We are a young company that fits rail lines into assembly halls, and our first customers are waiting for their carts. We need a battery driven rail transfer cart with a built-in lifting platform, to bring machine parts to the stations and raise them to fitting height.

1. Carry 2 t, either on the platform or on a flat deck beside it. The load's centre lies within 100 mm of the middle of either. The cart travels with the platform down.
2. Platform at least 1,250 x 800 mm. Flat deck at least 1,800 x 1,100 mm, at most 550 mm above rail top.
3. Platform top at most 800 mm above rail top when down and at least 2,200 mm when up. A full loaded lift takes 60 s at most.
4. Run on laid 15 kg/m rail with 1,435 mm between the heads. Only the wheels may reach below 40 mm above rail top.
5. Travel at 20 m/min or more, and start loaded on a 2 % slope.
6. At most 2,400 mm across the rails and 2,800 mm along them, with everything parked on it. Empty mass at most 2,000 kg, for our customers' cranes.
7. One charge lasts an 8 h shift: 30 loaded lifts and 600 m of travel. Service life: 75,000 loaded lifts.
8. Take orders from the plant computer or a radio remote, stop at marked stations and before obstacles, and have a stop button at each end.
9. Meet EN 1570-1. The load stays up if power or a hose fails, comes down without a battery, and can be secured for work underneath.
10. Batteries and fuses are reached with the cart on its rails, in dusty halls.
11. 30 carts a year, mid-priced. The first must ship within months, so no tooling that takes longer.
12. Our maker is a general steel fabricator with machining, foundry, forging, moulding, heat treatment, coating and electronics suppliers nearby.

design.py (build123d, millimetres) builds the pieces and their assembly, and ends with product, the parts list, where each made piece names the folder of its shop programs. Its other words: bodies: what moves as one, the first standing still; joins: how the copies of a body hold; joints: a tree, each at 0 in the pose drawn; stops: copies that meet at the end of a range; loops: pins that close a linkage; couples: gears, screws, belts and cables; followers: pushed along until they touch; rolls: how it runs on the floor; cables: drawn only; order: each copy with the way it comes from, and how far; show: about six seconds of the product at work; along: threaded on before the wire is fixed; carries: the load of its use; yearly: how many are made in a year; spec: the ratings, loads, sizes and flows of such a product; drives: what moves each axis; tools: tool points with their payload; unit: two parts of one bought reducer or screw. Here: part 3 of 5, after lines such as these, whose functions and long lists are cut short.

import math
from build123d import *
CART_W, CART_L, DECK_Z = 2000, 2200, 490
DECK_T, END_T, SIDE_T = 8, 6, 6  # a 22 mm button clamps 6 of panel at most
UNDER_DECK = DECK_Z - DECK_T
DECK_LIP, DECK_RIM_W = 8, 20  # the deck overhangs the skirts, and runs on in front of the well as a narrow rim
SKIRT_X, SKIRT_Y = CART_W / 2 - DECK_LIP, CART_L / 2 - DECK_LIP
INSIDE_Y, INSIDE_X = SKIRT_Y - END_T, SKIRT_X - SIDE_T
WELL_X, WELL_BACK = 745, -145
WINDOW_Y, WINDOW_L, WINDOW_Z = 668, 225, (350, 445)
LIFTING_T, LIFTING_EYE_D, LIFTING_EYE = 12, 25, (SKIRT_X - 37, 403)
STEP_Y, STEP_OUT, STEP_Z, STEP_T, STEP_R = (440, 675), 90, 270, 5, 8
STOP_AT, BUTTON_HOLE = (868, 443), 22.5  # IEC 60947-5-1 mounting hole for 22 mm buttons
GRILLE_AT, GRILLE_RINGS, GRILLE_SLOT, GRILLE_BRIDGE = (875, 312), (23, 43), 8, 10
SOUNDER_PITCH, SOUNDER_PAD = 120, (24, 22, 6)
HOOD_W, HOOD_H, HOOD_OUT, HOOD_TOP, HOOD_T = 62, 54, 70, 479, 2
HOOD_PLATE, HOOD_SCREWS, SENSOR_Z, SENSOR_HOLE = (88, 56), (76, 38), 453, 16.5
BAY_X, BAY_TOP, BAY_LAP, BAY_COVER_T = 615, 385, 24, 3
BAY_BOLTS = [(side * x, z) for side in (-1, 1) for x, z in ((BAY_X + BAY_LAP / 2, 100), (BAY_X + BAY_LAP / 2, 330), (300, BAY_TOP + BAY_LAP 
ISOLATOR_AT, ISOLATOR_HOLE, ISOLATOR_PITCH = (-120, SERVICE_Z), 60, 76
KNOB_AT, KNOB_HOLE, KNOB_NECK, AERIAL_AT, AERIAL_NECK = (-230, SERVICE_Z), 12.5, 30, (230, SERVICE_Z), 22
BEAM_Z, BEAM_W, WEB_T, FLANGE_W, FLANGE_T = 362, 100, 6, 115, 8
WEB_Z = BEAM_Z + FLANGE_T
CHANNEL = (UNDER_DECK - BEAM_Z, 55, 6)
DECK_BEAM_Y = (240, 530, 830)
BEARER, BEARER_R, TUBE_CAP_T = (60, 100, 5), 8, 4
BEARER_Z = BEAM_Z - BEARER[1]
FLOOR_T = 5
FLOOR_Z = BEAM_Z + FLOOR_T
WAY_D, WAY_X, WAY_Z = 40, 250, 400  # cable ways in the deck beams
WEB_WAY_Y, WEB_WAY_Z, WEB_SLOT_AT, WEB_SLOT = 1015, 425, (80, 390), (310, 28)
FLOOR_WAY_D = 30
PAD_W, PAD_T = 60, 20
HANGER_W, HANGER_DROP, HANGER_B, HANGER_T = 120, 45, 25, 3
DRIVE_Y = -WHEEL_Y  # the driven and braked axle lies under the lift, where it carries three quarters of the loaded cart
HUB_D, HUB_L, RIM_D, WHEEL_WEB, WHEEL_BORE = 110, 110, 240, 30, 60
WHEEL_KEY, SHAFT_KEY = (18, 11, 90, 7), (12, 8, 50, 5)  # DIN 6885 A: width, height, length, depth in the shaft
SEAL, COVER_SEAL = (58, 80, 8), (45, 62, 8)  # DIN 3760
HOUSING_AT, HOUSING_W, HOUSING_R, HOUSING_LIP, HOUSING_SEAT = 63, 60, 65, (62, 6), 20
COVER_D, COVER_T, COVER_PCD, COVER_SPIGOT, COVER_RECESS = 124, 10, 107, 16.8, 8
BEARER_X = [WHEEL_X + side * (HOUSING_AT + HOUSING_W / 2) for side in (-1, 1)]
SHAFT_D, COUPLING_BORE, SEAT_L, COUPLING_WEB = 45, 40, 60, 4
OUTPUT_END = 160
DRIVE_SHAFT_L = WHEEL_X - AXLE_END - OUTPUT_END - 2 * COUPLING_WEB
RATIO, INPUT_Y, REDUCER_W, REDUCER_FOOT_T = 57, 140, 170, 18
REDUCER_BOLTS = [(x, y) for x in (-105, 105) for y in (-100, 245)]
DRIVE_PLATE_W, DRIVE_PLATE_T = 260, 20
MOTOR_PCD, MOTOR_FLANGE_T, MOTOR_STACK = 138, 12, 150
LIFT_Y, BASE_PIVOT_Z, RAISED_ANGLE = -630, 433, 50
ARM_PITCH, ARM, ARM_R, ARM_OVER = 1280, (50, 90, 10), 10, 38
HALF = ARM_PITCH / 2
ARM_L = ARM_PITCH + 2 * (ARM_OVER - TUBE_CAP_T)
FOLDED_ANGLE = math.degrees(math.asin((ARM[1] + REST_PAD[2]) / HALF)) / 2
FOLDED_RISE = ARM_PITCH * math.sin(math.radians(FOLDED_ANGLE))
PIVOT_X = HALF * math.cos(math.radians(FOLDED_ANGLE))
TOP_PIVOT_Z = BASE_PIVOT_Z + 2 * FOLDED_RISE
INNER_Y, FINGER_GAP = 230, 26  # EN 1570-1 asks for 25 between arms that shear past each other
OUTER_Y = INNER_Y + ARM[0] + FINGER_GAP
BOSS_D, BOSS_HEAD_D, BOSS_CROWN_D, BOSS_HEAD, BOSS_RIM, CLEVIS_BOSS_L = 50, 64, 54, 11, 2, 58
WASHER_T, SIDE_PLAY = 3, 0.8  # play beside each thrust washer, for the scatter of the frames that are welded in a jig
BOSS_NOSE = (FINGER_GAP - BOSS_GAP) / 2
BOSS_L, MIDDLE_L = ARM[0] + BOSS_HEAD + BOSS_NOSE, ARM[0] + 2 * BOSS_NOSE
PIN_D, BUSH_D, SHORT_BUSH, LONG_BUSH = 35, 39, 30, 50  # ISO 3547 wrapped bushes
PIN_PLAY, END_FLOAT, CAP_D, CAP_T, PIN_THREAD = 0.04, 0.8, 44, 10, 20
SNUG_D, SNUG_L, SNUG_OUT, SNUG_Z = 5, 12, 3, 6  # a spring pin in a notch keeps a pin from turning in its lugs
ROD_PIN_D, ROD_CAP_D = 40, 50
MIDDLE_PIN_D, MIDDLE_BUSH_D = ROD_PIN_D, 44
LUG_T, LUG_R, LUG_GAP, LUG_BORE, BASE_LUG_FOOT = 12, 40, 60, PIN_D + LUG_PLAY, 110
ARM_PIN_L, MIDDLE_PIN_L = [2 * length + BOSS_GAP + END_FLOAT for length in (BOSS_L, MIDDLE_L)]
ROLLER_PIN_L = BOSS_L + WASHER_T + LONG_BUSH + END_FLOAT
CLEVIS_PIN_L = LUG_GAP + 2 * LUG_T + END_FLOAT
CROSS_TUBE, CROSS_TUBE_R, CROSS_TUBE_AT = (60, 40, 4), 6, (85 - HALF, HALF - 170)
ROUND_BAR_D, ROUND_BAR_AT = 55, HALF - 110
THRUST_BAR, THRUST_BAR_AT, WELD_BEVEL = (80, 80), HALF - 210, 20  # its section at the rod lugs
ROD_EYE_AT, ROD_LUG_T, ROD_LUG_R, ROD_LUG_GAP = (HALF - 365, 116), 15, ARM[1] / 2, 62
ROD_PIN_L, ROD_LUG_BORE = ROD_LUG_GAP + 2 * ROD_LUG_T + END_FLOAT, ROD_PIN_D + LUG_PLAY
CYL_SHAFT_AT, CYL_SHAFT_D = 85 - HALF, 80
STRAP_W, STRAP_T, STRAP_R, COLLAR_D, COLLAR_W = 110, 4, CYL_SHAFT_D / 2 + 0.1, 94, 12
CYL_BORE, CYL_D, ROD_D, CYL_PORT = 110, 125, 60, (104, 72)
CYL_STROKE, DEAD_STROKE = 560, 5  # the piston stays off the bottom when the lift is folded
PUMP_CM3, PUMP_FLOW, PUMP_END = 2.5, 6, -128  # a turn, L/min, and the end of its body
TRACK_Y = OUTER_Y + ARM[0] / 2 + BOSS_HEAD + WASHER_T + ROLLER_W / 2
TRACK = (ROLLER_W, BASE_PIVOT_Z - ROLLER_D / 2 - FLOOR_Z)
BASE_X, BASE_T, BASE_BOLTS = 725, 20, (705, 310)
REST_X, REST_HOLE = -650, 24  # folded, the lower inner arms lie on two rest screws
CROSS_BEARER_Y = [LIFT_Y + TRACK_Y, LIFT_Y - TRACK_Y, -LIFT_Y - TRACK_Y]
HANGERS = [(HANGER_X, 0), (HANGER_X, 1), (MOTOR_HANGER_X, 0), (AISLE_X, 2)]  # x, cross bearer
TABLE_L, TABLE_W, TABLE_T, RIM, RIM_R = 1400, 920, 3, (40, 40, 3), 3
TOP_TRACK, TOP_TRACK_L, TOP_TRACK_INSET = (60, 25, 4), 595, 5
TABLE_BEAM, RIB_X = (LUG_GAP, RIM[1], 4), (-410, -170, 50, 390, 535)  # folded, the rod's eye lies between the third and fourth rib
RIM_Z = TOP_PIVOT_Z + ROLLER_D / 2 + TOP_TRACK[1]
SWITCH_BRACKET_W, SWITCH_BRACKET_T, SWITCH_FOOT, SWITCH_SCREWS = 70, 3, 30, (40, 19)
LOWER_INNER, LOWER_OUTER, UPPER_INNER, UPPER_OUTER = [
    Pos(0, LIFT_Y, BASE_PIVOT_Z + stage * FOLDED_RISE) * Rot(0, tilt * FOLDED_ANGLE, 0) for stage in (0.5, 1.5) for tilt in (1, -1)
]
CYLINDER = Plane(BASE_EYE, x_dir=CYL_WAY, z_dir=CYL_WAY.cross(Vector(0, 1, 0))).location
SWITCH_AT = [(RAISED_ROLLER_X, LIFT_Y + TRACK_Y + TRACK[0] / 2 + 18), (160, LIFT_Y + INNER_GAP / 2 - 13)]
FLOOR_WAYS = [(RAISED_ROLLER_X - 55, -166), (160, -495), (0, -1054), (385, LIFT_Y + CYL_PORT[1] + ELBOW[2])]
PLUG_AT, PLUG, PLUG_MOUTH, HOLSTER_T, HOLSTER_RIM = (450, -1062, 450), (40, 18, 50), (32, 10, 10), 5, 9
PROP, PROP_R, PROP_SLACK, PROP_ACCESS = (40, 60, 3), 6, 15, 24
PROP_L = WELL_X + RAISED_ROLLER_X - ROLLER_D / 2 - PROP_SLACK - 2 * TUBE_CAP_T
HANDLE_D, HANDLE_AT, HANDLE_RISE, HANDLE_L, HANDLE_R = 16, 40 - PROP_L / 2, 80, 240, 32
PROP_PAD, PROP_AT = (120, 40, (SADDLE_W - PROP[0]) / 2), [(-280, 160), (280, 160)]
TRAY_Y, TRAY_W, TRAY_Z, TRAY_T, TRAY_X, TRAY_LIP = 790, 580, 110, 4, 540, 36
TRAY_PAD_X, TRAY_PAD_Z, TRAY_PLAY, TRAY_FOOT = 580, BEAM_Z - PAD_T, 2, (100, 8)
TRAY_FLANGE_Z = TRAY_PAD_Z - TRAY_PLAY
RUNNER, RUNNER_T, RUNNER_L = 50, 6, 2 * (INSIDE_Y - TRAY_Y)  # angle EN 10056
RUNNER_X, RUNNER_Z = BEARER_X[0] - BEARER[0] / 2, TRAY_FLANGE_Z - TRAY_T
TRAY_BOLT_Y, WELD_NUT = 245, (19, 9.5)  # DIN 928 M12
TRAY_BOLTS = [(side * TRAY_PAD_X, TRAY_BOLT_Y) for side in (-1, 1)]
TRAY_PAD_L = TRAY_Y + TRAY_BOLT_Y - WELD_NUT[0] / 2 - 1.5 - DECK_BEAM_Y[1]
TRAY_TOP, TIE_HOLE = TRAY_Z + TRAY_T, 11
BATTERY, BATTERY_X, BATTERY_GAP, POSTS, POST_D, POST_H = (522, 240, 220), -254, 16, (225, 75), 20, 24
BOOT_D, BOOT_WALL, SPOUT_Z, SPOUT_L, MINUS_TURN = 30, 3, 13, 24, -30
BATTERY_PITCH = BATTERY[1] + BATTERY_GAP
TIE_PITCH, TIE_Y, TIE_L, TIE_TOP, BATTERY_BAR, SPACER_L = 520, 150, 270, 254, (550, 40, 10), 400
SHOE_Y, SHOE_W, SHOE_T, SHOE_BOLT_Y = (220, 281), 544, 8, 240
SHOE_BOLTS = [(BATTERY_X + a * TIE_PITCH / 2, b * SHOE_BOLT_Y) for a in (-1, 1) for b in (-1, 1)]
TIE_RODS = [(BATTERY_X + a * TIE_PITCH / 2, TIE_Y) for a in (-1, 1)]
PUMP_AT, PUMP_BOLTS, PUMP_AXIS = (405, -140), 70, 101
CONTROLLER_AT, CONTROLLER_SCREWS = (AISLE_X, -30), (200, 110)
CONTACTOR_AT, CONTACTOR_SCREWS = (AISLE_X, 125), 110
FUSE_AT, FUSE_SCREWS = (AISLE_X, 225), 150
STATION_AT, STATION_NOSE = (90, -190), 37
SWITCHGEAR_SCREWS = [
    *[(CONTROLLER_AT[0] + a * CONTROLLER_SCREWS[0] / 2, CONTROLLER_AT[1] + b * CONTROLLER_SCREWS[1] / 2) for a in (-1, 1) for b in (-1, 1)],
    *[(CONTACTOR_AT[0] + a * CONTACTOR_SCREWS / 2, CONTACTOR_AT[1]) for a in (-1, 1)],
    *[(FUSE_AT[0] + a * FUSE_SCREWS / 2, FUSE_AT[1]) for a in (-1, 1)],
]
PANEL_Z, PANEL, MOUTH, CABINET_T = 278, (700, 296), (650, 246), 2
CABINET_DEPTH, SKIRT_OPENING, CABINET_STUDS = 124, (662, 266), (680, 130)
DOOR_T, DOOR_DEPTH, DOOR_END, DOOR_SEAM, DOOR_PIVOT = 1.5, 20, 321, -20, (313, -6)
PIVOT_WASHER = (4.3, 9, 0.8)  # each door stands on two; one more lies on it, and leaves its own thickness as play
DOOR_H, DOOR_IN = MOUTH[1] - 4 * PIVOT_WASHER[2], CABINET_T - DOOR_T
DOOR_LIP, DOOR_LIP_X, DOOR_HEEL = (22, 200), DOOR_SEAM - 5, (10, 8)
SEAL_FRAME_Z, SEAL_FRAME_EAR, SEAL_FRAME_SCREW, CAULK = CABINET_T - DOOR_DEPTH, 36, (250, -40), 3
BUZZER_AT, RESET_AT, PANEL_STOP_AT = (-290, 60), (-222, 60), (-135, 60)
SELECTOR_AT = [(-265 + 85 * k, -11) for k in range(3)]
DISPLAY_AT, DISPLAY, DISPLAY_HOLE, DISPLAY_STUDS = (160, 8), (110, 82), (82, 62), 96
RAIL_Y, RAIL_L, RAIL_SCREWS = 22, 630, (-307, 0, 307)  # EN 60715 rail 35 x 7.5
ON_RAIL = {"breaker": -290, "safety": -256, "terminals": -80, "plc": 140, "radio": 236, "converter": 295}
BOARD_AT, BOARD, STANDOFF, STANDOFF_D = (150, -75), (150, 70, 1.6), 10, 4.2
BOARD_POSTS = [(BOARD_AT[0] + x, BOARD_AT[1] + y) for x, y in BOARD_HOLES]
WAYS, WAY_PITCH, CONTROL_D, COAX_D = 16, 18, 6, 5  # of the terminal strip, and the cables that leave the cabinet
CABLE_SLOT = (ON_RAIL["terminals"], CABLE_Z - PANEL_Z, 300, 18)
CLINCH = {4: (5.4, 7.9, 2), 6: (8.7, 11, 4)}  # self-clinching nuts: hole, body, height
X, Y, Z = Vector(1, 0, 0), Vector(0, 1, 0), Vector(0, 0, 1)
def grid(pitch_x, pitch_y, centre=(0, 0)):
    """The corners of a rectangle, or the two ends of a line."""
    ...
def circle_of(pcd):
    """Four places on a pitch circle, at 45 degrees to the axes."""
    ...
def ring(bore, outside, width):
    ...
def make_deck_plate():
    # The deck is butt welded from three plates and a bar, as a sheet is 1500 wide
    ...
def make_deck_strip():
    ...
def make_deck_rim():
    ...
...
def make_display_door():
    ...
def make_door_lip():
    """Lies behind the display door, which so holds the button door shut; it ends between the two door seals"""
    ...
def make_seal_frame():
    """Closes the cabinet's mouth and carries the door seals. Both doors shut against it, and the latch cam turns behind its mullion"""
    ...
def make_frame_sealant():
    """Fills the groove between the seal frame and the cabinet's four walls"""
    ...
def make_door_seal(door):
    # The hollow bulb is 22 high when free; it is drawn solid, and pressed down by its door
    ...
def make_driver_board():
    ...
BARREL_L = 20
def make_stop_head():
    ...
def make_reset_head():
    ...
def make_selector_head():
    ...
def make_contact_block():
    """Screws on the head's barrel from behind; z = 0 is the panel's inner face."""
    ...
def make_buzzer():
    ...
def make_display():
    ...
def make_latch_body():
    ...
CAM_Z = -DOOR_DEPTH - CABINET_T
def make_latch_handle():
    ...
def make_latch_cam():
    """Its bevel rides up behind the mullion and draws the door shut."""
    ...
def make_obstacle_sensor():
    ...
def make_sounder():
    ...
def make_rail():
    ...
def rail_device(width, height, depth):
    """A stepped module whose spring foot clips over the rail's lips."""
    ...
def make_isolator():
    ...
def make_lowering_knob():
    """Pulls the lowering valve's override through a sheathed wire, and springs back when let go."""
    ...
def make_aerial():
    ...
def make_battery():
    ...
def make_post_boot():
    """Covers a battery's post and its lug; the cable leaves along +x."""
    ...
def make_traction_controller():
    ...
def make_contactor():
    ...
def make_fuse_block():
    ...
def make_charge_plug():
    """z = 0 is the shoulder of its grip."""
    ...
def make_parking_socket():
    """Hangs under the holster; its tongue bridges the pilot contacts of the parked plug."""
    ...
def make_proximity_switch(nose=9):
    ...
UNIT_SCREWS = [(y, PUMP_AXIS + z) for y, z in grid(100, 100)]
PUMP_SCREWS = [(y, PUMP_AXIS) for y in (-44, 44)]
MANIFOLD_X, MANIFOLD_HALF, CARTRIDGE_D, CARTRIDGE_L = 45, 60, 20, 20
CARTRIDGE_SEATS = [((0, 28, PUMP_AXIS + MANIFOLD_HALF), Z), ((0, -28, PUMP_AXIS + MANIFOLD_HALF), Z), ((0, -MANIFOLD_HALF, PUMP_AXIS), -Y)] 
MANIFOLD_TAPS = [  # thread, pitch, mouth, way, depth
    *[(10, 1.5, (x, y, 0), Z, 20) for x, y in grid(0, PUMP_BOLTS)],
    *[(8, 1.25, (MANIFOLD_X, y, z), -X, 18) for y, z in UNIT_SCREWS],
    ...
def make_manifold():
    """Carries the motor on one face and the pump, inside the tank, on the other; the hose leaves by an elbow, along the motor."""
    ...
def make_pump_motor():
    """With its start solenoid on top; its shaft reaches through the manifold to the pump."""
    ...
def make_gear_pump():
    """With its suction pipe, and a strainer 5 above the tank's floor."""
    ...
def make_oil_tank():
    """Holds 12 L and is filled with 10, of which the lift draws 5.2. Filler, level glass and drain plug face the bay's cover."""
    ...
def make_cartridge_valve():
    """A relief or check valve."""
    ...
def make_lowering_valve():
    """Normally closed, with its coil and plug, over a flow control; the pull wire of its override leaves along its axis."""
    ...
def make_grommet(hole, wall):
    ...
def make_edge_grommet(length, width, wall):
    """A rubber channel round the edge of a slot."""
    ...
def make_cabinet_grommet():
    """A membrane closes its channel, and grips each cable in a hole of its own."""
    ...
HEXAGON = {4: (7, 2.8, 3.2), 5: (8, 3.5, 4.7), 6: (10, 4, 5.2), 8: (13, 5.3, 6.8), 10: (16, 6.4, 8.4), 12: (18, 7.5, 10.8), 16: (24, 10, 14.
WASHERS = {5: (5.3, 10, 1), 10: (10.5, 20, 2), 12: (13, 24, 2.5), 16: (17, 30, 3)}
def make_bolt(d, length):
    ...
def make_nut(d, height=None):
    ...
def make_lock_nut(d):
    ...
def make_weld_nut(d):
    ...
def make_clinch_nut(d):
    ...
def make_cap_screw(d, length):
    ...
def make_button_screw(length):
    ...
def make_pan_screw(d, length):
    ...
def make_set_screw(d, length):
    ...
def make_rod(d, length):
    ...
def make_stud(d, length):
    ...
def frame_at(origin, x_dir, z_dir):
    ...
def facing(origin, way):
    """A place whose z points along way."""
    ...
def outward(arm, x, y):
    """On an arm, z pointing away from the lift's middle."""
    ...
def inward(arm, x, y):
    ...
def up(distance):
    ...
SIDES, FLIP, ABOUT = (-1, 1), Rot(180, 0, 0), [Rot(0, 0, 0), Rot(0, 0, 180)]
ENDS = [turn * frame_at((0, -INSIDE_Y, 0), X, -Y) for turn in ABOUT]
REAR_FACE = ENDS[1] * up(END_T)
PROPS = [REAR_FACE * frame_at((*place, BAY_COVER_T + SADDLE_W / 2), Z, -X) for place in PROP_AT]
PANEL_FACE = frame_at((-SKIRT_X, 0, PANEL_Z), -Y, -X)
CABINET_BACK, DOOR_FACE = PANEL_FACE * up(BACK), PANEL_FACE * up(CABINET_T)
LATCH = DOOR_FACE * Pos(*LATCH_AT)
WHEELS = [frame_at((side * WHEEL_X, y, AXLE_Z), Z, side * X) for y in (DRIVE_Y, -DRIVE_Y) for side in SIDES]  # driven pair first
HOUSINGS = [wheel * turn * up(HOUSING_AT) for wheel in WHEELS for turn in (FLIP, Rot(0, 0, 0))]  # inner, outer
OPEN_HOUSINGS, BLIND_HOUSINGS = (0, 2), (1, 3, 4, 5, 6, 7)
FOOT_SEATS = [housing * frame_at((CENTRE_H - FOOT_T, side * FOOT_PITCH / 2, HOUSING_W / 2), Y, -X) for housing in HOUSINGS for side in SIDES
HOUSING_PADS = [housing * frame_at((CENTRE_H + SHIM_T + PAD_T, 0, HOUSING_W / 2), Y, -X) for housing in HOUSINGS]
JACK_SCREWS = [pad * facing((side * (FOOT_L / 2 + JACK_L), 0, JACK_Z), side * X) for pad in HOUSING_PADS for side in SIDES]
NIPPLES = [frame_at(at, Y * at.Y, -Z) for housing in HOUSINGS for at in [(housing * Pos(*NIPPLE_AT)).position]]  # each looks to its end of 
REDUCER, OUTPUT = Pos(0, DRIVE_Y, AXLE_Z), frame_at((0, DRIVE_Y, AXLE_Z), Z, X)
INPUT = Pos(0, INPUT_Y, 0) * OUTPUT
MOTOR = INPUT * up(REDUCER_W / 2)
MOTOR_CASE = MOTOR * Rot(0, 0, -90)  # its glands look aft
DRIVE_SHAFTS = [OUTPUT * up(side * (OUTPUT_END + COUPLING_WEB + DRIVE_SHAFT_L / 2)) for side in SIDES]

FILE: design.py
UNDER_SEATS = [  # M12 washers: tray, lift base, reducer
    *[Pos(x, TRAY_Y + y, RUNNER_Z - RUNNER_T) * FLIP for x, y in TRAY_BOLTS],
    *[Pos(x, y, BEAM_Z) * FLIP for x, y in LIFT_BOLTS],
    *[REDUCER * Pos(x, y, REDUCER_FOOT_Z - REDUCER_FOOT_T) * FLIP for x, y in REDUCER_BOLTS],
]
TRAY, TRAY_FLOOR = Pos(0, TRAY_Y, TRAY_Z), Pos(0, TRAY_Y, TRAY_TOP)
BATTERIES = [TRAY_FLOOR * Pos(BATTERY_X + side * BATTERY_PITCH / 2, 0) * Rot(0, 0, 90) for side in SIDES]  # posts toward the cover
BOOTS = [  # minus, the two of the link, plus; each with its spout along x
    BATTERIES[k] * Pos(POSTS[0], side * POSTS[1], BATTERY[2]) * Rot(0, 0, turn - 90) for k, side, turn in ((0, 1, MINUS_TURN), (0, -1, 0), (1, 1, 180), (1, -1, 0))
]
HOLSTER = Pos(*PLUG_AT) * up(-HOLSTER_T)
PUMP = TRAY_FLOOR * Pos(*PUMP_AT) * Rot(0, 0, -90)
LOWERING_VALVE = PUMP * frame_at(CARTRIDGE_SEATS[2][0], Z, CARTRIDGE_SEATS[2][1])
SWITCH_BRACKETS = [Pos(x, y, FLOOR_Z) * turn for (x, y), turn in zip(SWITCH_AT, ABOUT)]

SWITCH_SEATS = [*[(bracket * frame_at((0, 0, SWITCH_H), X, Y), SWITCH_BRACKET_T) for bracket in SWITCH_BRACKETS], (TRAY * Pos(*STATION_AT), TRAY_T)]

# Arms in pairs, near then far, each with its y pointing outward: lower inner, upper inner, upper outer, lower outer
ARM_LINES = [stage * Pos(0, side * y, 0) for stage, y in ((LOWER_INNER, INNER_Y), (UPPER_INNER, INNER_Y), (UPPER_OUTER, OUTER_Y), (LOWER_OUTER, OUTER_Y)) for side in SIDES]
ARMS = [line if k % 2 else line * FLIP for k, line in enumerate(ARM_LINES)]
FACE = ARM[0] / 2
CLEVIS_ARMS, ROLLER_ARMS = (0, 1, 4, 5), (2, 3, 6, 7)  # tubes, and solid arms
LOWER_ARMS = (0, 1, 6, 7)
BOSS_SITES, MIDDLE_BOSS_SITES = [(k, x) for k in range(8) for x in (-HALF, 0)], [(k, HALF) for k in ROLLER_ARMS]
BOSSES, MIDDLE_BOSSES = [[outward(ARMS[k], x, -FACE) if k < 4 else inward(ARMS[k], x, FACE) for k, x in sites] for sites in (BOSS_SITES, MIDDLE_BOSS_SITES)]
MIDDLE_BOSSES += [place * up(ARM[0]) * FLIP for place in MIDDLE_BOSSES]
ARM_PIN_SITES = [(0, -HALF), (1, -HALF), (0, 0), (1, 0), (2, 0), (3, 0)]
ARM_PINS, MIDDLE_PINS = [outward(ARMS[k], x, -FACE - BOSS_HEAD) for k, x in ARM_PIN_SITES], [place * up(-BOSS_NOSE) for place in MIDDLE_BOSSES[:2]]
ROLLER_PINS = [outward(ARMS[k], -HALF, -FACE - BOSS_HEAD if k < 4 else FACE + BOSS_HEAD - BOSS_L) for k in ROLLER_ARMS]
ROLLERS = [place * up(BOSS_L + WASHER_T) for place in ROLLER_PINS]
CLEVIS_PINS = [frame_at(place.position, -X, place.z_axis.direction) for k in CLEVIS_ARMS for place in [outward(ARMS[k], HALF, -LUG_GAP / 2 - LUG_T)]]
ROD_PIN = UPPER_INNER * frame_at((ROD_EYE_AT[0], -ROD_LUG_GAP / 2 - ROD_LUG_T, ROD_EYE_AT[1]), -X, Y)
SNUGS = [place * facing((d / 2 + SNUG_OUT, 0, SNUG_Z), -X) for places, d in ((CLEVIS_PINS, PIN_D), ([ROD_PIN], ROD_PIN_D)) for place in places]
PIN_CAPS = [place * up(length) for places, length in ((ARM_PINS, ARM_PIN_L), (ROLLER_PINS, ROLLER_PIN_L), (CLEVIS_PINS, CLEVIS_PIN_L)) for place in places]
ROD_PIN_CAPS = [ROD_PIN * up(ROD_PIN_L), *[place * up(MIDDLE_PIN_L) for place in MIDDLE_PINS]]
CAPS = PIN_CAPS + ROD_PIN_CAPS
CYL_SHAFT = LOWER_OUTER * frame_at((CYL_SHAFT_AT, 0, 0), -X, Y)
COLLARS = [CYL_SHAFT * up(side * (STRAP_W / 2 + 0.5 + COLLAR_W / 2) - COLLAR_W / 2) for side in SIDES]
STRAP_SEATS = [CYLINDER * facing(mouth, -way) * up(STRAP_T) for mouth, way in STRAP_TAPS]
VELOCITY_FUSE = CYLINDER * frame_at((*CYL_PORT, 0), X, Y)
REST_Z = BASE_PIVOT_Z + FOLDED_RISE / 2 - (REST_X + 0.48 * HEXAGON[20][0]) * math.tan(math.radians(FOLDED_ANGLE)) - ARM[1] / 2 / math.cos(math.radians(FOLDED_ANGLE))
LIFT_BASE, TABLE = Pos(0, LIFT_Y, FLOOR_Z), Pos(0, LIFT_Y, RIM_Z + RIM[1] / 2)
ALONG_X, ALONG_Y = frame_at((0, 0, 0), Y, X), frame_at((0, 0, 0), X, -Y)  # a sawn length lies level, its section's height upright
WALL_SEATS = [PANEL_FACE * facing((x, side * CABINET[1] / 2, z), side * Y) for _, x, z in WALL_HOLES for side in SIDES]  # bottom, top
PIVOT_SEATS, SEAL_FRAME_SEATS = WALL_SEATS[:4], WALL_SEATS[4:]
SEAL_FRAME = PANEL_FACE * up(SEAL_FRAME_Z)
ON_DOOR = [DOOR_FACE * Pos(*place) for place in (PANEL_STOP_AT, RESET_AT, *SELECTOR_AT)]

if __name__ == "__main__":
    deck_strip, inner_web, outer_web, beam_flange = make_deck_strip(), make_inner_web(), make_outer_web(), make_beam_flange()
    deck_beam, cross_bearer, bearer_cap, wheel_bearer = make_deck_beam(), make_cross_bearer(), make_bearer_cap(), make_wheel_bearer()
    housing_pad, tray_pad, lifting_plate, step_plate, step_gusset = make_housing_pad(), make_tray_pad(), make_lifting_plate(), make_step_plate(), make_step_gusset()
    cable_hanger, hood, hood_plate, switch_bracket, service_prop = make_cable_hanger(), make_hood(), make_hood_plate(), make_switch_bracket(), make_service_prop()
    prop_cap, prop_saddle, prop_handle, prop_pad = make_prop_cap(), make_prop_saddle(), make_prop_handle(), make_prop_pad()
    wheel, driven_axle, idler_axle, drive_shaft, housing = make_wheel(), make_driven_axle(), make_idler_axle(), make_drive_shaft(), make_housing()
    open_cover, blind_cover, bearing_outer, bearing_inner = make_open_cover(), make_blind_cover(), make_bearing_outer(), make_bearing_inner()
    axle_seal, cover_seal, coupling, housing_shim, grease_nipple = make_seal(SEAL), make_seal(COVER_SEAL), make_coupling(), make_housing_shim(), make_grease_nipple()
    wheel_key, shaft_key = make_key(WHEEL_KEY, WHEEL_BORE), make_key(SHAFT_KEY, COUPLING_BORE)
    arm, cylinder_arm, arm_cap, pivot_boss, clevis_boss = make_arm(), make_cylinder_arm(), make_arm_cap(), make_pivot_boss(), make_clevis_boss()
    long_bush, short_bush, thrust_washer, thrust_arm, track_cap = make_bush(LONG_BUSH), make_bush(SHORT_BUSH), make_thrust_washer(), make_thrust_arm(), make_track_cap()
    arm_pin, roller_pin, clevis_pin, pin_cap, roller = make_arm_pin(), make_roller_pin(), make_clevis_pin(), make_pin_cap(), make_roller()
    middle_boss, middle_pin, middle_washer, rod_pin_cap = make_middle_boss(), make_middle_pin(), make_middle_washer(), make_rod_pin_cap()
    middle_bush, snug = make_bush(SHORT_BUSH, MIDDLE_PIN_D, MIDDLE_BUSH_D), ring(SNUG_D - 2, SNUG_D, SNUG_L)
    cross_tube, rod_lug, collar, track, base_lug, top_lug = make_cross_tube(), make_rod_lug(), make_collar(), make_track(), make_base_lug(), make_top_lug()
    long_rim, short_rim, table_beam, table_rib, top_track = make_long_rim(), make_short_rim(), make_table_beam(), make_table_rib(), make_top_track()
    battery, battery_shoe, sounder, obstacle_sensor, proximity_switch = make_battery(), make_battery_shoe(), make_sounder(), make_obstacle_sensor(), make_proximity_switch()
    stop_head, selector_head, contact_block = make_stop_head(), make_selector_head(), make_contact_block()
    beam_grommet, floor_grommet, web_grommet = make_grommet(WAY_D, WEB_T), make_grommet(FLOOR_WAY_D, FLOOR_T), make_edge_grommet(*WEB_SLOT, WEB_T)
    bolt_20, bolt_16, bolt_12, long_bolt_12, bolt_10, bolt_6 = make_bolt(20, 100), make_bolt(16, 45), make_bolt(12, 25), make_bolt(12, 35), make_bolt(10, 20), make_bolt(6, 16)
    bolt_8, cap_screw, button_screw = make_bolt(8, 16), make_cap_screw(8, 25), make_button_screw(25)
    set_screw, jack_screw = make_set_screw(6, 6), make_set_screw(10, JACK_L)
    screw_3, screw_4, screw_5, isolator_screw = make_pan_screw(3, 6), make_pan_screw(4, 8), make_pan_screw(5, 8), make_pan_screw(5, 12)
    pivot_screw, switchgear_bolt, clinch_4, clinch_6 = make_pan_screw(4, 10), make_bolt(6, 20), make_clinch_nut(4), make_clinch_nut(6)
    nut_20, nut_10, thin_nut_12, thin_nut_16 = make_nut(20), make_nut(10), make_nut(12, 6), make_nut(16, 8)
    lock_nut_10, lock_nut_5, lock_nut_4 = make_lock_nut(10), make_lock_nut(5), make_lock_nut(4)
    washer_16, washer_12, pivot_washer, standoff = ring(*WASHERS[16]), ring(*WASHERS[12]), ring(*PIVOT_WASHER), ring(3, STANDOFF_D, STANDOFF + CABINET_T)
    tie_rod, clinch_stud, sounder_pad = make_rod(10, TIE_L), make_stud(5, 16), make_sounder_pad()
    tray_runner, rest_pad, cabinet_end, post_boot = make_tray_runner(), make_rest_pad(), make_cabinet_end(), make_post_boot()
    weld_nut, washer_10, socket_screw = make_weld_nut(12), ring(*WASHERS[10]), make_pan_screw(4, 12)

    assembly = Compound(children=[
        Pos(0, (CART_L / 2 + WELL_BACK) / 2, UNDER_DECK) * make_deck_plate(),  # Deck plate-1
        *[Pos(side * (CART_W / 2 + WELL_X) / 2, (WELL_BACK - CART_L / 2) / 2, UNDER_DECK) * deck_strip for side in SIDES],  # Deck strip
        Pos(0, (DECK_RIM_W - CART_L) / 2, UNDER_DECK) * make_deck_rim(),  # Deck rim-1
        ENDS[0] * make_end_skirt(),  # End skirt-1
        ENDS[1] * make_rear_skirt(),  # Rear skirt-1
        frame_at((-SKIRT_X, 0, 0), Y, X) * make_panel_skirt(),  # Panel skirt-1
        frame_at((INSIDE_X, 0, 0), Y, X) * make_plain_skirt(),  # Plain skirt-1
        *[frame_at((side * (WELL_X + WEB_T / 2) - WEB_T / 2, 0, WEB_Z), Y, X) * inner_web for side in SIDES],  # Inner web
        *[frame_at((side * (WELL_X + BEAM_W - WEB_T / 2) - WEB_T / 2, 0, WEB_Z), Y, X) * outer_web for side in SIDES],  # Outer web
        *[Pos(side * (WELL_X + FLANGE_W / 2), 0, BEAM_Z) * beam_flange for side in SIDES],  # Beam flange
        frame_at((0, WELL_BACK, BEAM_Z + CHANNEL[0] / 2), Z, -X) * make_well_wall(),  # Well wall-1
        *[frame_at((0, y, BEAM_Z + CHANNEL[0] / 2), Z, -X) * deck_beam for y in DECK_BEAM_Y],  # Deck beam
        *[turn * frame_at((0, side * WINDOW_Y + LIFTING_T / 2, 0), X, -Y) * lifting_plate for turn in ABOUT[::-1] for side in SIDES],  # Lifting plate
        up(BEAM_Z) * make_well_floor(),  # Well floor-1
        HOLSTER * make_plug_holster(),  # Plug holster-1
        *[Pos(0, y, BEAM_Z - BEARER[1] / 2) * ALONG_X * cross_bearer for y in CROSS_BEARER_Y],  # Cross bearer
        *[frame_at((end * CROSS_BEARER_L / 2, y, BEAM_Z - BEARER[1] / 2), Y, end * X) * bearer_cap for end in SIDES for y in CROSS_BEARER_Y],  # Bearer cap
        *[Pos(side * x, y, BEAM_Z - BEARER[1] / 2) * ALONG_Y * wheel_bearer for y in (LIFT_Y, -LIFT_Y) for side in SIDES for x in BEARER_X],  # Wheel bearer
        *[frame_at((side * x, WHEEL_BEARER_L / 2 - LIFT_Y, BEAM_Z - BEARER[1] / 2), X, Y) * bearer_cap for side in SIDES for x in BEARER_X],  # Bearer cap
        *[place * housing_pad for place in HOUSING_PADS],  # Housing pad
        *[frame_at((side * TRAY_PAD_X, DECK_BEAM_Y[1] + TRAY_PAD_L / 2, TRAY_PAD_Z), Y, Z) * tray_pad for side in SIDES],  # Tray pad
        *[frame_at((side * RUNNER_X, TRAY_Y, RUNNER_Z), -side * X, -side * Y) * tray_runner for side in SIDES],  # Tray runner
        Pos(0, DRIVE_Y, BEAM_Z - DRIVE_PLATE_T) * make_drive_plate(),  # Drive plate-1
        *[Pos(x, CROSS_BEARER_Y[k] + HANGER_B / 2, BEARER_Z - HANGER_DROP) * ALONG_Y * cable_hanger for x, k in HANGERS],  # Cable hanger
        *[frame_at((side * SKIRT_X, sum(STEP_Y) / 2, STEP_Z - STEP_T), side * X, Z) * step_plate for side in SIDES],  # Step plate
        *[frame_at((side * SKIRT_X, y + side * STEP_T / 2, STEP_Z - STEP_T), side * X, -side * Y) * step_gusset for side in SIDES for y in (STEP_Y[0] + STEP_T / 2, STEP_Y[1] - STEP_T / 2)],  # Step gusset
        *[end * Pos(*place) * FLIP * sounder_pad for end in ENDS for place in grid(0, SOUNDER_PITCH, GRILLE_AT)],  # Sounder pad
        *[facing((x, y, WAY_Z), Y) * beam_grommet for y in DECK_BEAM_Y for x in (-WAY_X, WAY_X)],  # Beam grommet
        *[turn * facing((WELL_X + BEAM_W - WEB_T, -WEB_WAY_Y, WEB_WAY_Z), X) * beam_grommet for turn in ABOUT],  # Beam grommet
        *[Pos(x, y, BEAM_Z) * floor_grommet for x, y in FLOOR_WAYS],  # Floor grommet
        *[frame_at((x, *WEB_SLOT_AT), Y, X) * web_grommet for x in (-WELL_X - BEAM_W, WELL_X, -WELL_X - WEB_T)],  # Web grommet

        *[place * wheel for place in WHEELS],  # Wheel
        *[place * driven_axle for place in WHEELS[:2]],  # Driven axle
        *[place * idler_axle for place in WHEELS[2:]],  # Idler axle
        *[place * wheel_key for place in WHEELS[:2]],  # Wheel key
        *[place * housing for place in HOUSINGS],  # Housing
        *[place * up(HOUSING_LIP[1]) * axle_seal for place in HOUSINGS],  # Axle seal
        *[place * up(HOUSING_SEAT) * bearing_outer for place in HOUSINGS],  # Bearing outer ring
        *[place * up(HOUSING_SEAT) * bearing_inner for place in HOUSINGS],  # Bearing inner ring
        *[HOUSINGS[k] * up(HOUSING_W) * open_cover for k in OPEN_HOUSINGS],  # Open cover
        *[HOUSINGS[k] * up(HOUSING_W + COVER_SEAL_AT) * FLIP * cover_seal for k in OPEN_HOUSINGS],  # Cover seal
        *[HOUSINGS[k] * up(HOUSING_W) * blind_cover for k in BLIND_HOUSINGS],  # Blind cover
        *[place * Pos(x, y, HOUSING_W + COVER_T) * cap_screw for place in HOUSINGS for x, y in circle_of(COVER_PCD)],  # Cap screw M8
        *[seat * washer_16 for seat in FOOT_SEATS],  # Washer M16
        *[seat * up(WASHERS[16][2]) * bolt_16 for seat in FOOT_SEATS],  # Housing bolt
        *[place * up(PAD_T) * housing_shim for place in HOUSING_PADS],  # Housing shim
        *[place * jack_screw for place in JACK_SCREWS],  # Jack screw
        *[place * grease_nipple for place in NIPPLES],  # Grease nipple
        REDUCER * make_reducer_case(),  # Reducer case-1
        OUTPUT * make_reducer_output(),  # Reducer output-1
        INPUT * make_reducer_input(),  # Reducer input-1
        MOTOR_CASE * make_motor_case(),  # Motor case-1
        MOTOR * make_motor_rotor(),  # Motor rotor-1
        MOTOR_CASE * make_motor_brake(),  # Motor brake-1
        MOTOR_CASE * make_motor_encoder(),  # Motor encoder-1
        *[MOTOR * Pos(x, y, MOTOR_FLANGE_T) * cap_screw for x, y in circle_of(MOTOR_PCD)],  # Cap screw M8
        *[place * drive_shaft for place in DRIVE_SHAFTS],  # Drive shaft
        *[place * up(end * side * (DRIVE_SHAFT_L + COUPLING_WEB) / 2) * coupling for end in SIDES for side, place in zip(SIDES, DRIVE_SHAFTS)],  # Gear coupling
        *[OUTPUT * up(side * (OUTPUT_END - SEAT_L / 2)) * shaft_key for side in SIDES],  # Shaft key
        *[place * up(end * side * SHAFT_KEY_AT) * shaft_key for side, place in zip(SIDES, DRIVE_SHAFTS) for end in SIDES],  # Shaft key
        *[place * up(AXLE_KEY_AT) * shaft_key for place in WHEELS[:2]],  # Shaft key
        *[seat * washer_12 for seat in UNDER_SEATS],  # Washer M12
        *[seat * up(WASHERS[12][2]) * bolt_12 for seat in UNDER_SEATS[:6]],  # Bolt M12
        *[seat * up(WASHERS[12][2]) * long_bolt_12 for seat in UNDER_SEATS[6:]],  # Reducer bolt

        *[LIFT_BASE * Pos(0, side * TRACK_Y, TRACK[1] / 2) * ALONG_X * track for side in SIDES],  # Track
        LIFT_BASE * make_pivot_plate(),  # Pivot plate-1
        LIFT_BASE * make_roller_plate(),  # Roller plate-1
        *[Pos(PIVOT_X, LIFT_Y + side * INNER_Y + cheek * (LUG_GAP + LUG_T) / 2 + LUG_T / 2, BASE_PIVOT_Z) * ALONG_Y * base_lug for side in SIDES for cheek in SIDES],  # Base lug
        *[Pos(REST_X, LIFT_Y + side * INNER_Y, REST_Z - HEXAGON[20][1]) * bolt_20 for side in SIDES],  # Rest screw
        *[LIFT_BASE * Pos(REST_X, side * INNER_Y, BASE_T) * nut_20 for side in SIDES],  # Rest nut
        *[ARMS[k] * arm for k in CLEVIS_ARMS],  # Arm
        *[place * thrust_arm for place in ARMS[2:4]],  # Thrust arm
        *[place * cylinder_arm for place in ARMS[6:]],  # Cylinder arm
        *[ARMS[k] * frame_at((end * ARM_L / 2, 0, 0), Y, end * X) * arm_cap for k in CLEVIS_ARMS for end in SIDES],  # Arm cap
        *[ARM_LINES[k] * Pos(end * HALF, 0, ARM[1] / 2) * rest_pad for k in LOWER_ARMS for end in SIDES],  # Rest pad
        *[place * pivot_boss for place in BOSSES],  # Pivot boss
        *[place * up(z - BOSS_HEAD) * short_bush for z in (0, BOSS_L - SHORT_BUSH) for place in BOSSES],  # Short bush
        *[place * middle_boss for place in MIDDLE_BOSSES],  # Middle boss
        *[place * up(-BOSS_NOSE) * middle_bush for place in MIDDLE_BOSSES],  # Middle bush
        *[outward(ARMS[k], HALF, -CLEVIS_BOSS_L / 2) * clevis_boss for k in CLEVIS_ARMS],  # Clevis boss
        *[outward(ARMS[k], HALF, -LONG_BUSH / 2) * long_bush for k in CLEVIS_ARMS],  # Long bush
        *[place * roller for place in ROLLERS],  # Roller
        *[place * long_bush for place in ROLLERS],  # Long bush
        *[stage * Pos(x, 0, 0) * ALONG_Y * cross_tube for stage, x in ((LOWER_INNER, CROSS_TUBE_AT[0]), (LOWER_INNER, CROSS_TUBE_AT[1]), (UPPER_INNER, CROSS_TUBE_AT[0]))],  # Cross tube
        UPPER_INNER * Pos(ROUND_BAR_AT, 0, 0) * ALONG_Y * make_round_bar(),  # Round bar-1
        UPPER_INNER * frame_at((THRUST_BAR_AT, 0, 0), -Y, Z) * make_thrust_bar(),  # Thrust bar-1
        *[UPPER_INNER * Pos(0, side * (ROD_LUG_GAP + ROD_LUG_T) / 2 + ROD_LUG_T / 2, 0) * ALONG_Y * rod_lug for side in SIDES],  # Rod lug
        *[place * arm_pin for place in ARM_PINS],  # Arm pin
        *[place * roller_pin for place in ROLLER_PINS],  # Roller pin
        *[place * clevis_pin for place in CLEVIS_PINS],  # Clevis pin
        ROD_PIN * make_rod_pin(),  # Rod pin-1
        *[place * middle_pin for place in MIDDLE_PINS],  # Middle pin
        *[place * snug for place in SNUGS],  # Snug
        *[place * up(BOSS_L) * thrust_washer for place in ARM_PINS + ROLLER_PINS],  # Thrust washer
        *[place * up(MIDDLE_L) * middle_washer for place in MIDDLE_PINS],  # Middle washer
        *[place * pin_cap for place in PIN_CAPS],  # Pin cap
        *[place * rod_pin_cap for place in ROD_PIN_CAPS],  # Rod pin cap
        *[place * up(CAP_T) * button_screw for place in CAPS],  # Cap screw M10
        CYL_SHAFT * make_cylinder_shaft(),  # Cylinder shaft-1
        *[place * collar for place in COLLARS],  # Collar
        *[place * facing((CYL_SHAFT_D / 2 + 6, 0, COLLAR_W / 2), X) * set_screw for place in COLLARS],  # Set screw
        CYLINDER * make_cylinder_barrel(),  # Cylinder barrel-1
        CYLINDER * make_cylinder_rod(),  # Cylinder rod-1
        CYLINDER * make_eye_strap(),  # Eye strap-1
        *[seat * bolt_8 for seat in STRAP_SEATS],  # Strap bolt
        VELOCITY_FUSE * make_velocity_fuse(),  # Velocity fuse-1
        TABLE * up(RIM[1] / 2) * make_table_plate(),  # Table plate-1
        *[TABLE * turn * frame_at((0, RIM[0] / 2 - TABLE_W / 2, 0), -Y, -X) * long_rim for turn in ABOUT],  # Long rim
        *[TABLE * turn * frame_at((RIM[0] / 2 - TABLE_L / 2, 0, 0), -X, Y) * short_rim for turn in ABOUT],  # Short rim
        *[TABLE * Pos(0, side * OUTER_Y, 0) * ALONG_X * table_beam for side in SIDES],  # Table beam
        *[TABLE * Pos(x, 0, 0) * ALONG_Y * table_rib for x in RIB_X],  # Table rib

        *[TABLE * Pos((TOP_TRACK_L - TABLE_L) / 2 + TOP_TRACK_INSET, side * OUTER_Y, -(RIM[1] + TOP_TRACK[1]) / 2) * ALONG_X * top_track for side in SIDES],  # Top track
        *[TABLE * Pos(TOP_TRACK_L - TABLE_L / 2 + TOP_TRACK_INSET, side * OUTER_Y, -(RIM[1] + TOP_TRACK[1]) / 2) * ALONG_X * track_cap for side in SIDES],  # Track cap
        *[Pos(PIVOT_X, LIFT_Y + side * OUTER_Y + cheek * (LUG_GAP + LUG_T) / 2 + LUG_T / 2, TOP_PIVOT_Z) * ALONG_Y * top_lug for side in SIDES for cheek in SIDES],  # Top lug
        *[place * switch_bracket for place in SWITCH_BRACKETS],  # Switch bracket
        *[Pos(x, y, FLOOR_Z + SWITCH_BRACKET_T) * screw_5 for x, y in SWITCH_FEET],  # Screw M5
        *[seat * proximity_switch for seat, _ in SWITCH_SEATS[:2]],  # Proximity switch
        SWITCH_SEATS[2][0] * make_proximity_switch(STATION_NOSE),  # Station switch-1
        *[seat * up(z) * thin_nut_12 for seat, wall in SWITCH_SEATS for z in (-6, wall)],  # Thin nut M12
        HOLSTER * make_parking_socket(),  # Parking socket-1
        *[HOLSTER * Pos(x, y, HOLSTER_T) * socket_screw for x, y in SOCKET_SCREWS],  # Socket screw
        Pos(*PLUG_AT) * make_charge_plug(),  # Charge plug-1

        TRAY * make_power_tray(),  # Power tray-1
        *[Pos(x, TRAY_Y + y, TRAY_FLANGE_Z) * weld_nut for x, y in TRAY_BOLTS],  # Weld nut M12
        *[place * battery for place in BATTERIES],  # Battery
        *[place * post_boot for place in BOOTS],  # Post boot
        TRAY_FLOOR * Pos(BATTERY_X, 0) * make_battery_spacer(),  # Battery spacer-1
        *[TRAY_FLOOR * Pos(BATTERY_X, 0) * turn * battery_shoe for turn in ABOUT],  # Battery shoe
        *[TRAY_FLOOR * Pos(x, y, SHOE_T) * switchgear_bolt for x, y in SHOE_BOLTS],  # Shoe bolt
        TRAY_FLOOR * Pos(BATTERY_X, TIE_Y, BATTERY[2]) * make_battery_bar(),  # Battery bar-1
        *[TRAY * Pos(x, y, TIE_TOP) * tie_rod for x, y in TIE_RODS],  # Tie rod
        *[TRAY * Pos(x, y, z) * nut_10 for z in (TRAY_T, -HEXAGON[10][2]) for x, y in TIE_RODS],  # Nut M10
        *[TRAY_FLOOR * Pos(x, y, BATTERY[2] + BATTERY_BAR[2]) * washer_10 for x, y in TIE_RODS],  # Washer M10
        *[TRAY_FLOOR * Pos(x, y, BATTERY[2] + BATTERY_BAR[2] + WASHERS[10][2]) * lock_nut_10 for x, y in TIE_RODS],  # Lock nut M10
        PUMP * make_manifold(),  # Manifold-1
        PUMP * make_pump_motor(),  # Pump motor-1
        PUMP * make_gear_pump(),  # Gear pump-1
        PUMP * make_oil_tank(),  # Oil tank-1
        PUMP * facing(*CARTRIDGE_SEATS[0]) * make_cartridge_valve(),  # Relief valve-1
        PUMP * facing(*CARTRIDGE_SEATS[1]) * make_cartridge_valve(),  # Check valve-1
        LOWERING_VALVE * make_lowering_valve(),  # Lowering valve-1
        *[PUMP * facing((MANIFOLD_X + 10, y, z), X) * cap_screw for y, z in UNIT_SCREWS],  # Cap screw M8
        *[PUMP * facing((-MANIFOLD_X - 10, y, z), -X) * cap_screw for y, z in PUMP_SCREWS],  # Cap screw M8
        *[PUMP * facing((-MANIFOLD_X - 4, y, z), -X) * bolt_6 for y, z in UNIT_SCREWS],  # Tank bolt
        *[TRAY * Pos(x, y) * FLIP * bolt_10 for x, y in grid(PUMP_BOLTS, 0, PUMP_AT)],  # Pump bolt
        TRAY_FLOOR * Pos(*CONTROLLER_AT) * make_traction_controller(),  # Traction controller-1
        TRAY_FLOOR * Pos(*CONTACTOR_AT) * make_contactor(),  # Main contactor-1
        TRAY_FLOOR * Pos(*FUSE_AT) * make_fuse_block(),  # Fuse block-1
        *[TRAY * Pos(x, y) * FLIP * clinch_6 for x, y in TRAY_NUTS],  # Clinch nut M6
        *[TRAY_FLOOR * Pos(x, y, 10) * switchgear_bolt for x, y in SWITCHGEAR_SCREWS],  # Switchgear bolt
        REAR_FACE * Pos(*ISOLATOR_AT) * make_isolator(),  # Isolator-1
        *[REAR_FACE * Pos(*place, 5) * isolator_screw for place in ISOLATOR_SCREWS],  # Isolator screw
        REAR_FACE * make_bay_cover(),  # Bay cover-1
        *[REAR_FACE * Pos(*place, BAY_COVER_T) * bolt_8 for place in BAY_BOLTS],  # Cover bolt
        *[REAR_FACE * Pos(*place, BAY_COVER_T) * prop_pad for place in PROP_AT],  # Prop pad
        *[place * service_prop for place in PROPS],  # Service prop
        *[place * frame_at((0, 0, end * PROP_L / 2), X, end * Z) * prop_cap for place in PROPS for end in SIDES],  # Prop cap
        *[place * Pos(0, -PROP[1] / 2) * Rot(0, 0, 180) * prop_saddle for place in PROPS],  # Prop saddle
        *[place * Pos(0, PROP[1] / 2, HANDLE_AT) * prop_handle for place in PROPS],  # Prop handle
        *[REAR_FACE * Pos(*place, BAY_COVER_T + PROP_PAD[2] + PROP[2]) * bolt_8 for place in PROP_AT],  # Prop bolt

        PANEL_FACE * make_cabinet(),  # Cabinet-1
        *[PANEL_FACE * frame_at((side * MOUTH[0] / 2, 0, 0), side * Y, side * X) * cabinet_end for side in SIDES],  # Cabinet end
        CABINET_BACK * Pos(*CABLE_SLOT[:2], -CABINET_T) * make_cabinet_grommet(),  # Cabinet grommet-1
        PANEL_FACE * make_panel_frame(),  # Panel frame-1
        *[DOOR_FACE * Pos(*place) * FLIP * clinch_stud for place in grid(*CABINET_STUDS)],  # Clinch stud
        *[PANEL_FACE * Pos(*place, -SIDE_T) * FLIP * lock_nut_5 for place in grid(*CABINET_STUDS)],  # Lock nut M5
        PANEL_FACE * make_button_door(),  # Button door-1
        PANEL_FACE * make_display_door(),  # Display door-1
        PANEL_FACE * Pos(DOOR_LIP_X, 0, DOOR_IN - DOOR_T) * make_door_lip(),  # Door lip-1
        SEAL_FRAME * make_seal_frame(),  # Seal frame-1
        SEAL_FRAME * make_frame_sealant(),  # Frame sealant-1
        SEAL_FRAME * make_door_seal("button"),  # Button door seal-1
        SEAL_FRAME * make_door_seal("display"),  # Display door seal-1
        *[seat * clinch_4 for seat in PIVOT_SEATS],  # Clinch nut M4
        *[seat * up(CLINCH[4][2]) * pivot_screw for seat in PIVOT_SEATS],  # Pivot screw
        *[seat * up(-CABINET_T - k * PIVOT_WASHER[2]) * pivot_washer for k, seats in ((1, PIVOT_SEATS[::2]), (2, PIVOT_SEATS)) for seat in seats],  # Pivot washer
        *[seat * up(-2 * CABINET_T) * FLIP * clinch_4 for seat in SEAL_FRAME_SEATS],  # Clinch nut M4
        *[seat * screw_4 for seat in SEAL_FRAME_SEATS],  # Screw M4
        CABINET_BACK * Pos(0, RAIL_Y) * make_rail(),  # Mounting rail-1
        *[CABINET_BACK * Pos(*place, -CABINET_T) * FLIP * clinch_4 for place in RAIL_NUTS],  # Clinch nut M4
        *[CABINET_BACK * Pos(*place, 1) * screw_4 for place in RAIL_NUTS],  # Screw M4
        CABINET_BACK * Pos(ON_RAIL["breaker"], RAIL_Y) * rail_device(18, 84, 66),  # Breaker-1
        CABINET_BACK * Pos(ON_RAIL["safety"], RAIL_Y) * rail_device(45, 90, 70),  # Safety relay-1
        CABINET_BACK * Pos(ON_RAIL["terminals"], RAIL_Y) * rail_device(WAYS * WAY_PITCH, 56, 52),  # Terminal strip-1
        CABINET_BACK * Pos(ON_RAIL["plc"], RAIL_Y) * rail_device(110, 90, 66),  # PLC-1
        CABINET_BACK * Pos(ON_RAIL["radio"], RAIL_Y) * rail_device(70, 90, 62),  # Radio receiver-1
        CABINET_BACK * Pos(ON_RAIL["converter"], RAIL_Y) * rail_device(36, 90, 62),  # Converter-1
        *[CABINET_BACK * Pos(*place, -CABINET_T) * standoff for place in BOARD_POSTS],  # Standoff
        CABINET_BACK * Pos(*BOARD_AT, STANDOFF) * make_driver_board(),  # Driver board-1
        *[CABINET_BACK * Pos(*place, STANDOFF + BOARD[2]) * screw_3 for place in BOARD_POSTS],  # Screw M3
        *[place * stop_head for place in (ON_DOOR[0], *[end * Pos(*STOP_AT, END_T) for end in ENDS])],  # Stop button
        ON_DOOR[1] * make_reset_head(),  # Reset button-1
        *[place * selector_head for place in ON_DOOR[2:]],  # Selector
        *[place * up(-DOOR_T) * contact_block for place in ON_DOOR],  # Contact block
        *[end * Pos(*STOP_AT) * contact_block for end in ENDS],  # Contact block
        DOOR_FACE * Pos(*BUZZER_AT) * make_buzzer(),  # Buzzer-1
        DOOR_FACE * Pos(*BUZZER_AT, -DOOR_T) * FLIP * thin_nut_12,  # Thin nut M12
        DOOR_FACE * Pos(*DISPLAY_AT) * make_display(),  # Display-1
        LATCH * make_latch_body(),  # Latch body-1
        LATCH * make_latch_handle(),  # Latch handle-1
        LATCH * up(CAM_Z) * make_latch_cam(),  # Latch cam-1
        LATCH * up(CAM_Z - 3) * FLIP * screw_5,  # Screw M5
        *[DOOR_FACE * Pos(*place, -DOOR_T) * FLIP * lock_nut_4 for place in DOOR_STUDS],  # Lock nut M4
        *[end * Pos(0, SENSOR_Z, END_T) * hood_plate for end in ENDS],  # Hood plate
        *[end * Pos(0, HOOD_TOP, END_T + HOOD_T) * Rot(0, 0, 180) * hood for end in ENDS],  # Hood
        *[end * Pos(*place, END_T + HOOD_T) * screw_4 for end in ENDS for place in grid(*HOOD_SCREWS, (0, SENSOR_Z))],  # Screw M4
        *[end * Pos(0, SENSOR_Z, END_T + HOOD_T) * obstacle_sensor for end in ENDS],  # Obstacle sensor
        *[end * Pos(0, SENSOR_Z) * FLIP * thin_nut_16 for end in ENDS],  # Thin nut M16
        *[end * Pos(*GRILLE_AT, -SOUNDER_PAD[2]) * sounder for end in ENDS],  # Sounder
        *[end * Pos(*place, -SOUNDER_PAD[2] - 3) * FLIP * screw_5 for end in ENDS for place in grid(0, SOUNDER_PITCH, GRILLE_AT)],  # Screw M5
        REAR_FACE * Pos(*KNOB_AT) * make_lowering_knob(),  # Lowering knob-1
        ENDS[1] * Pos(*KNOB_AT) * FLIP * thin_nut_12,  # Thin nut M12
        REAR_FACE * Pos(*AERIAL_AT) * make_aerial(),  # Aerial-1
        ENDS[1] * Pos(*AERIAL_AT) * FLIP * thin_nut_16,  # Thin nut M16
    ])


# ================================================================ the product
def n(name, *numbers):
    """Names of copies: n("Wheel", 1, 3), or n("Wheel", range(1, 5))."""
    return [f"{name}-{k}" for group in numbers for k in ([group] if isinstance(group, int) else group)]


def every(name, count):
    return n(name, range(1, count + 1))


def made(material, finish, *names):
    return {name: {"folder": name.lower().replace(" ", "_"), "material": material, "finish": finish} for name in names}


def bought(title, finish, grams, *threads, **more):
    return {"bought": title, "finish": finish, "grams": grams, **({"threads": list(threads)} if threads else {}), **more}


def thread(d, pitch, start, way, length, male=False):
    return {"male": male, "d": d, "pitch": pitch, "from": tuple(Vector(start)), "to": tuple(Vector(start) + way * length)}


YELLOW, BLUE, GREY, BLACK = "#f7d117 paint", "#1e56d8 paint", "dark grey paint", "black plastic"
S235, S355, DC01, C45, CRMO = "mild steel S235", "structural steel S355", "steel DC01", "steel C45", "alloy steel 42CrMo4"
BEARING = "spherical roller bearing 22210 W33, 50 x 90 x 23, with grease groove"
REDUCER_UNIT = "helical gear reducer 57:1, hardened teeth, two output ends, 600 N m"
MOTOR_UNIT = "brushless motor 24 V 1100 W 1500 rpm with spring applied brake and encoder"
CYLINDER_UNIT = f"hydraulic cylinder, single acting, bore {CYL_BORE}, rod {ROD_D}, stroke {CYL_STROKE}, 250 bar, with lined half eye and bushed rod eye"
LATCH_UNIT = "cabinet cam latch with flush handle, quarter turn"
BARREL_THREAD = thread(22, 1.5, (0, 0, -1), -Z, BARREL_L - 1, True)
CARTRIDGE_THREAD = thread(CARTRIDGE_D, 1.5, (0, 0, 0), -Z, CARTRIDGE_L, True)

pieces = {
    **made(S235, YELLOW, "Deck plate", "Deck strip", "Deck rim", "End skirt", "Rear skirt", "Panel skirt", "Plain skirt", "Inner web", "Outer web", "Beam flange", "Well wall", "Deck beam",
           "Lifting plate", "Well floor", "Cross bearer", "Wheel bearer", "Housing pad", "Tray pad", "Drive plate", "Cable hanger", "Step plate", "Step gusset", "Arm cap", "Table plate",
           "Track cap", "Bay cover", "Service prop", "Prop cap", "Prop saddle", "Prop handle", "Prop pad", "Switch bracket", "Sounder pad", "Bearer cap", "Plug holster", "Eye strap", "Tray runner"),
    **made(S355, YELLOW, "Track", "Pivot plate", "Roller plate", "Base lug", "Top lug", "Arm", "Thrust arm", "Cylinder arm", "Pivot boss", "Middle boss", "Clevis boss", "Cross tube",
           "Round bar", "Thrust bar", "Rod lug", "Long rim", "Short rim", "Table beam", "Table rib", "Top track", "Rest pad"),
    **made("phosphor bronze", "bronze", "Thrust washer", "Middle washer"),
    **made(CRMO, YELLOW, "Arm pin", "Middle pin", "Roller pin", "Clevis pin", "Rod pin", "Cylinder shaft"),
    **made(C45, YELLOW, "Pin cap", "Rod pin cap", "Roller", "Collar"),
    **made(CRMO, GREY, "Wheel"),
    **made(C45, "blackened steel", "Driven axle", "Idler axle", "Drive shaft"),
    **made("ductile iron", GREY, "Housing"),
    **made(C45, GREY, "Open cover", "Blind cover"),
    **made("galvanised steel DX51D", "zinc steel", "Housing shim"),
    **made(S235, GREY, "Power tray", "Battery shoe", "Battery spacer"),
    **made("phenolic laminate", "#8a5a2b plastic", "Battery bar"),
    **made(DC01, BLUE, "Cabinet", "Panel frame", "Button door", "Display door", "Door lip", "Seal frame", "Cabinet end", "Hood", "Hood plate"),
    **made("FR4", "green plastic", "Driver board"),
    "Beam grommet": bought("rubber grommet for a 40 hole in 6 plate", "black rubber", 6, material="rubber NBR"),
    "Floor grommet": bought("rubber grommet for a 30 hole in 5 plate", "black rubber", 4, material="rubber NBR"),
    "Web grommet": bought("rubber edge grommet for a slot 310 x 28 in 6 plate", "black rubber", 28, material="rubber NBR"),
    "Cabinet grommet": bought("split membrane cable entry for 17 cables of 5 to 6, IP54, for a slot 300 x 18 in 2 sheet", "black rubber", 24, material="rubber NBR"),
    "Button door seal": bought("self-adhesive hollow bulb door seal 12 x 22, 930 long, ends bonded", "black rubber", 85, material="rubber EPDM"),
    "Display door seal": bought("self-adhesive hollow bulb door seal 12 x 22, 1030 long, ends bonded", "black rubber", 95, material="rubber EPDM"),
    "Frame sealant": bought("bead of neutral cure silicone sealant", "grey rubber", 8, material="silicone"),
    "Post boot": bought("insulating battery terminal boot for a 20 post and 35 mm2 cable", "black rubber", 15, material="rubber EPDM"),
    "Weld nut M12": bought("square weld nut DIN 928 M12", GREY, 18, thread(12, 1.75, (0, 0, 0), Z, WELD_NUT[1]), material="cold-heading steel C10C"),
    "Wheel key": bought("parallel key DIN 6885 A 18x11x90", "steel", 134, material=C45),
    "Shaft key": bought("parallel key DIN 6885 A 12x8x50", "steel", 36, material=C45),
    "Axle seal": bought("shaft seal DIN 3760 58x80x8", "black rubber", 25, material="rubber NBR"),
    "Cover seal": bought("shaft seal DIN 3760 45x62x8", "black rubber", 16, material="rubber NBR"),
    "Bearing outer ring": bought(BEARING, "steel", 240, material="bearing steel 100Cr6"),
    "Bearing inner ring": bought(BEARING, "steel", 390, material="bearing steel 100Cr6"),
    "Grease nipple": bought("grease nipple DIN 71412 C M6x1", "zinc steel", 8, thread(6, 1, (0, 0, 0), -Z, 6, True), material=C45),
    "Gear coupling": bought("crowned gear coupling 115 for a floating shaft, one half rigid, bores 40 with keyways and set screws, 710 N m", "blackened steel", 4000, material=C45),
    "Reducer case": bought(REDUCER_UNIT, "#3c6ea8 paint", 27000, *[thread(8, 1.25, place, -X, 18) for place in MOTOR_SCREWS], material="cast iron"),
    "Reducer output": bought(REDUCER_UNIT, "steel", 9000, material=CRMO),
    "Reducer input": bought(REDUCER_UNIT, "steel", 4000, material=CRMO),
    "Motor case": bought(MOTOR_UNIT, "#3c6ea8 paint", 9500, material="aluminium A380"),
    "Motor rotor": bought(MOTOR_UNIT, "steel", 4200, material=C45),
    "Motor brake": bought(MOTOR_UNIT, "black paint", 2600, material=C45),
    "Motor encoder": bought(MOTOR_UNIT, "aluminium", 250, material="aluminium A380"),
    "Long bush": bought("wrapped plain bush ISO 3547 35x39x50, PTFE lined bronze", "bronze", 90, material="phosphor bronze"),
    "Short bush": bought("wrapped plain bush ISO 3547 35x39x30, PTFE lined bronze", "bronze", 55, material="phosphor bronze"),
    "Middle bush": bought("filament wound plain bush 40x44x30, PTFE fibre lined, 140 MPa oscillating", "black plastic", 15, material="phenolic laminate"),
    "Snug": bought("spring pin ISO 8752 5x12", "blackened steel", 1, material="spring steel"),
    "Cylinder barrel": bought(CYLINDER_UNIT, YELLOW, 27000, thread(16.66, 1.337, (*CYL_PORT, 0), -Y, 14), *[thread(8, 1.25, *tap, 16) for tap in STRAP_TAPS], material=S355),
    "Cylinder rod": bought(CYLINDER_UNIT, "chrome", 20800, material=C45),
    "Velocity fuse": bought("hose burst valve G3/8 with swivel elbow, 15 L/min", "zinc steel", 110, thread(16.66, 1.337, (0, 0, 0), -Z, 12, True), material=C45),
    "Proximity switch": bought("inductive proximity switch M12x1, 24 V PNP, 8 mm range", "chrome", 30, thread(12, 1, (0, 0, -9), Z, 33, True), material="brass C360"),
    "Station switch": bought("inductive proximity switch M12x1, long barrel, 24 V PNP, 8 mm range", "chrome", 45, thread(12, 1, (0, 0, -STATION_NOSE), Z, STATION_NOSE + 24, True), material="brass C360"),
    "Charge plug": bought("keyed charging connector with grip, two shrouded poles 50 A and two pilot contacts", "red plastic", 70, material="PC"),
    "Parking socket": bought("parking socket for the charging connector, blind poles, pilot contacts bridged", "red plastic", 70, *[thread(4, 0.7, (x, y, 0), -Z, 10) for x, y in SOCKET_SCREWS], material="PC"),
    "Battery": bought("sealed AGM lead-acid battery 12 V 200 Ah", "#30343a plastic", 60000, material="PP"),
    "Manifold": bought("centre manifold of a compact hydraulic power unit, port G3/8, 250 bar", "aluminium", 3600, *[thread(*tap) for tap in MANIFOLD_TAPS], material="aluminium 6061-T6"),
    "Pump motor": bought("DC pump motor 24 V 2200 W with start solenoid", "black paint", 10000, material=S235),
    "Gear pump": bought(f"gear pump {PUMP_CM3} cm3, {PUMP_FLOW} L/min, 250 bar, with strainer", "aluminium", 1550, material="aluminium A380"),
    "Oil tank": bought("steel oil tank 12 L with breather cap, level glass, drain plug and neck seal", "black paint", 6000, material=DC01),
    "Lowering valve": bought("solenoid cartridge valve M20x1.5, normally closed, 24 V 20 W, with flow control and pull override", BLACK, 450, CARTRIDGE_THREAD, material=C45),
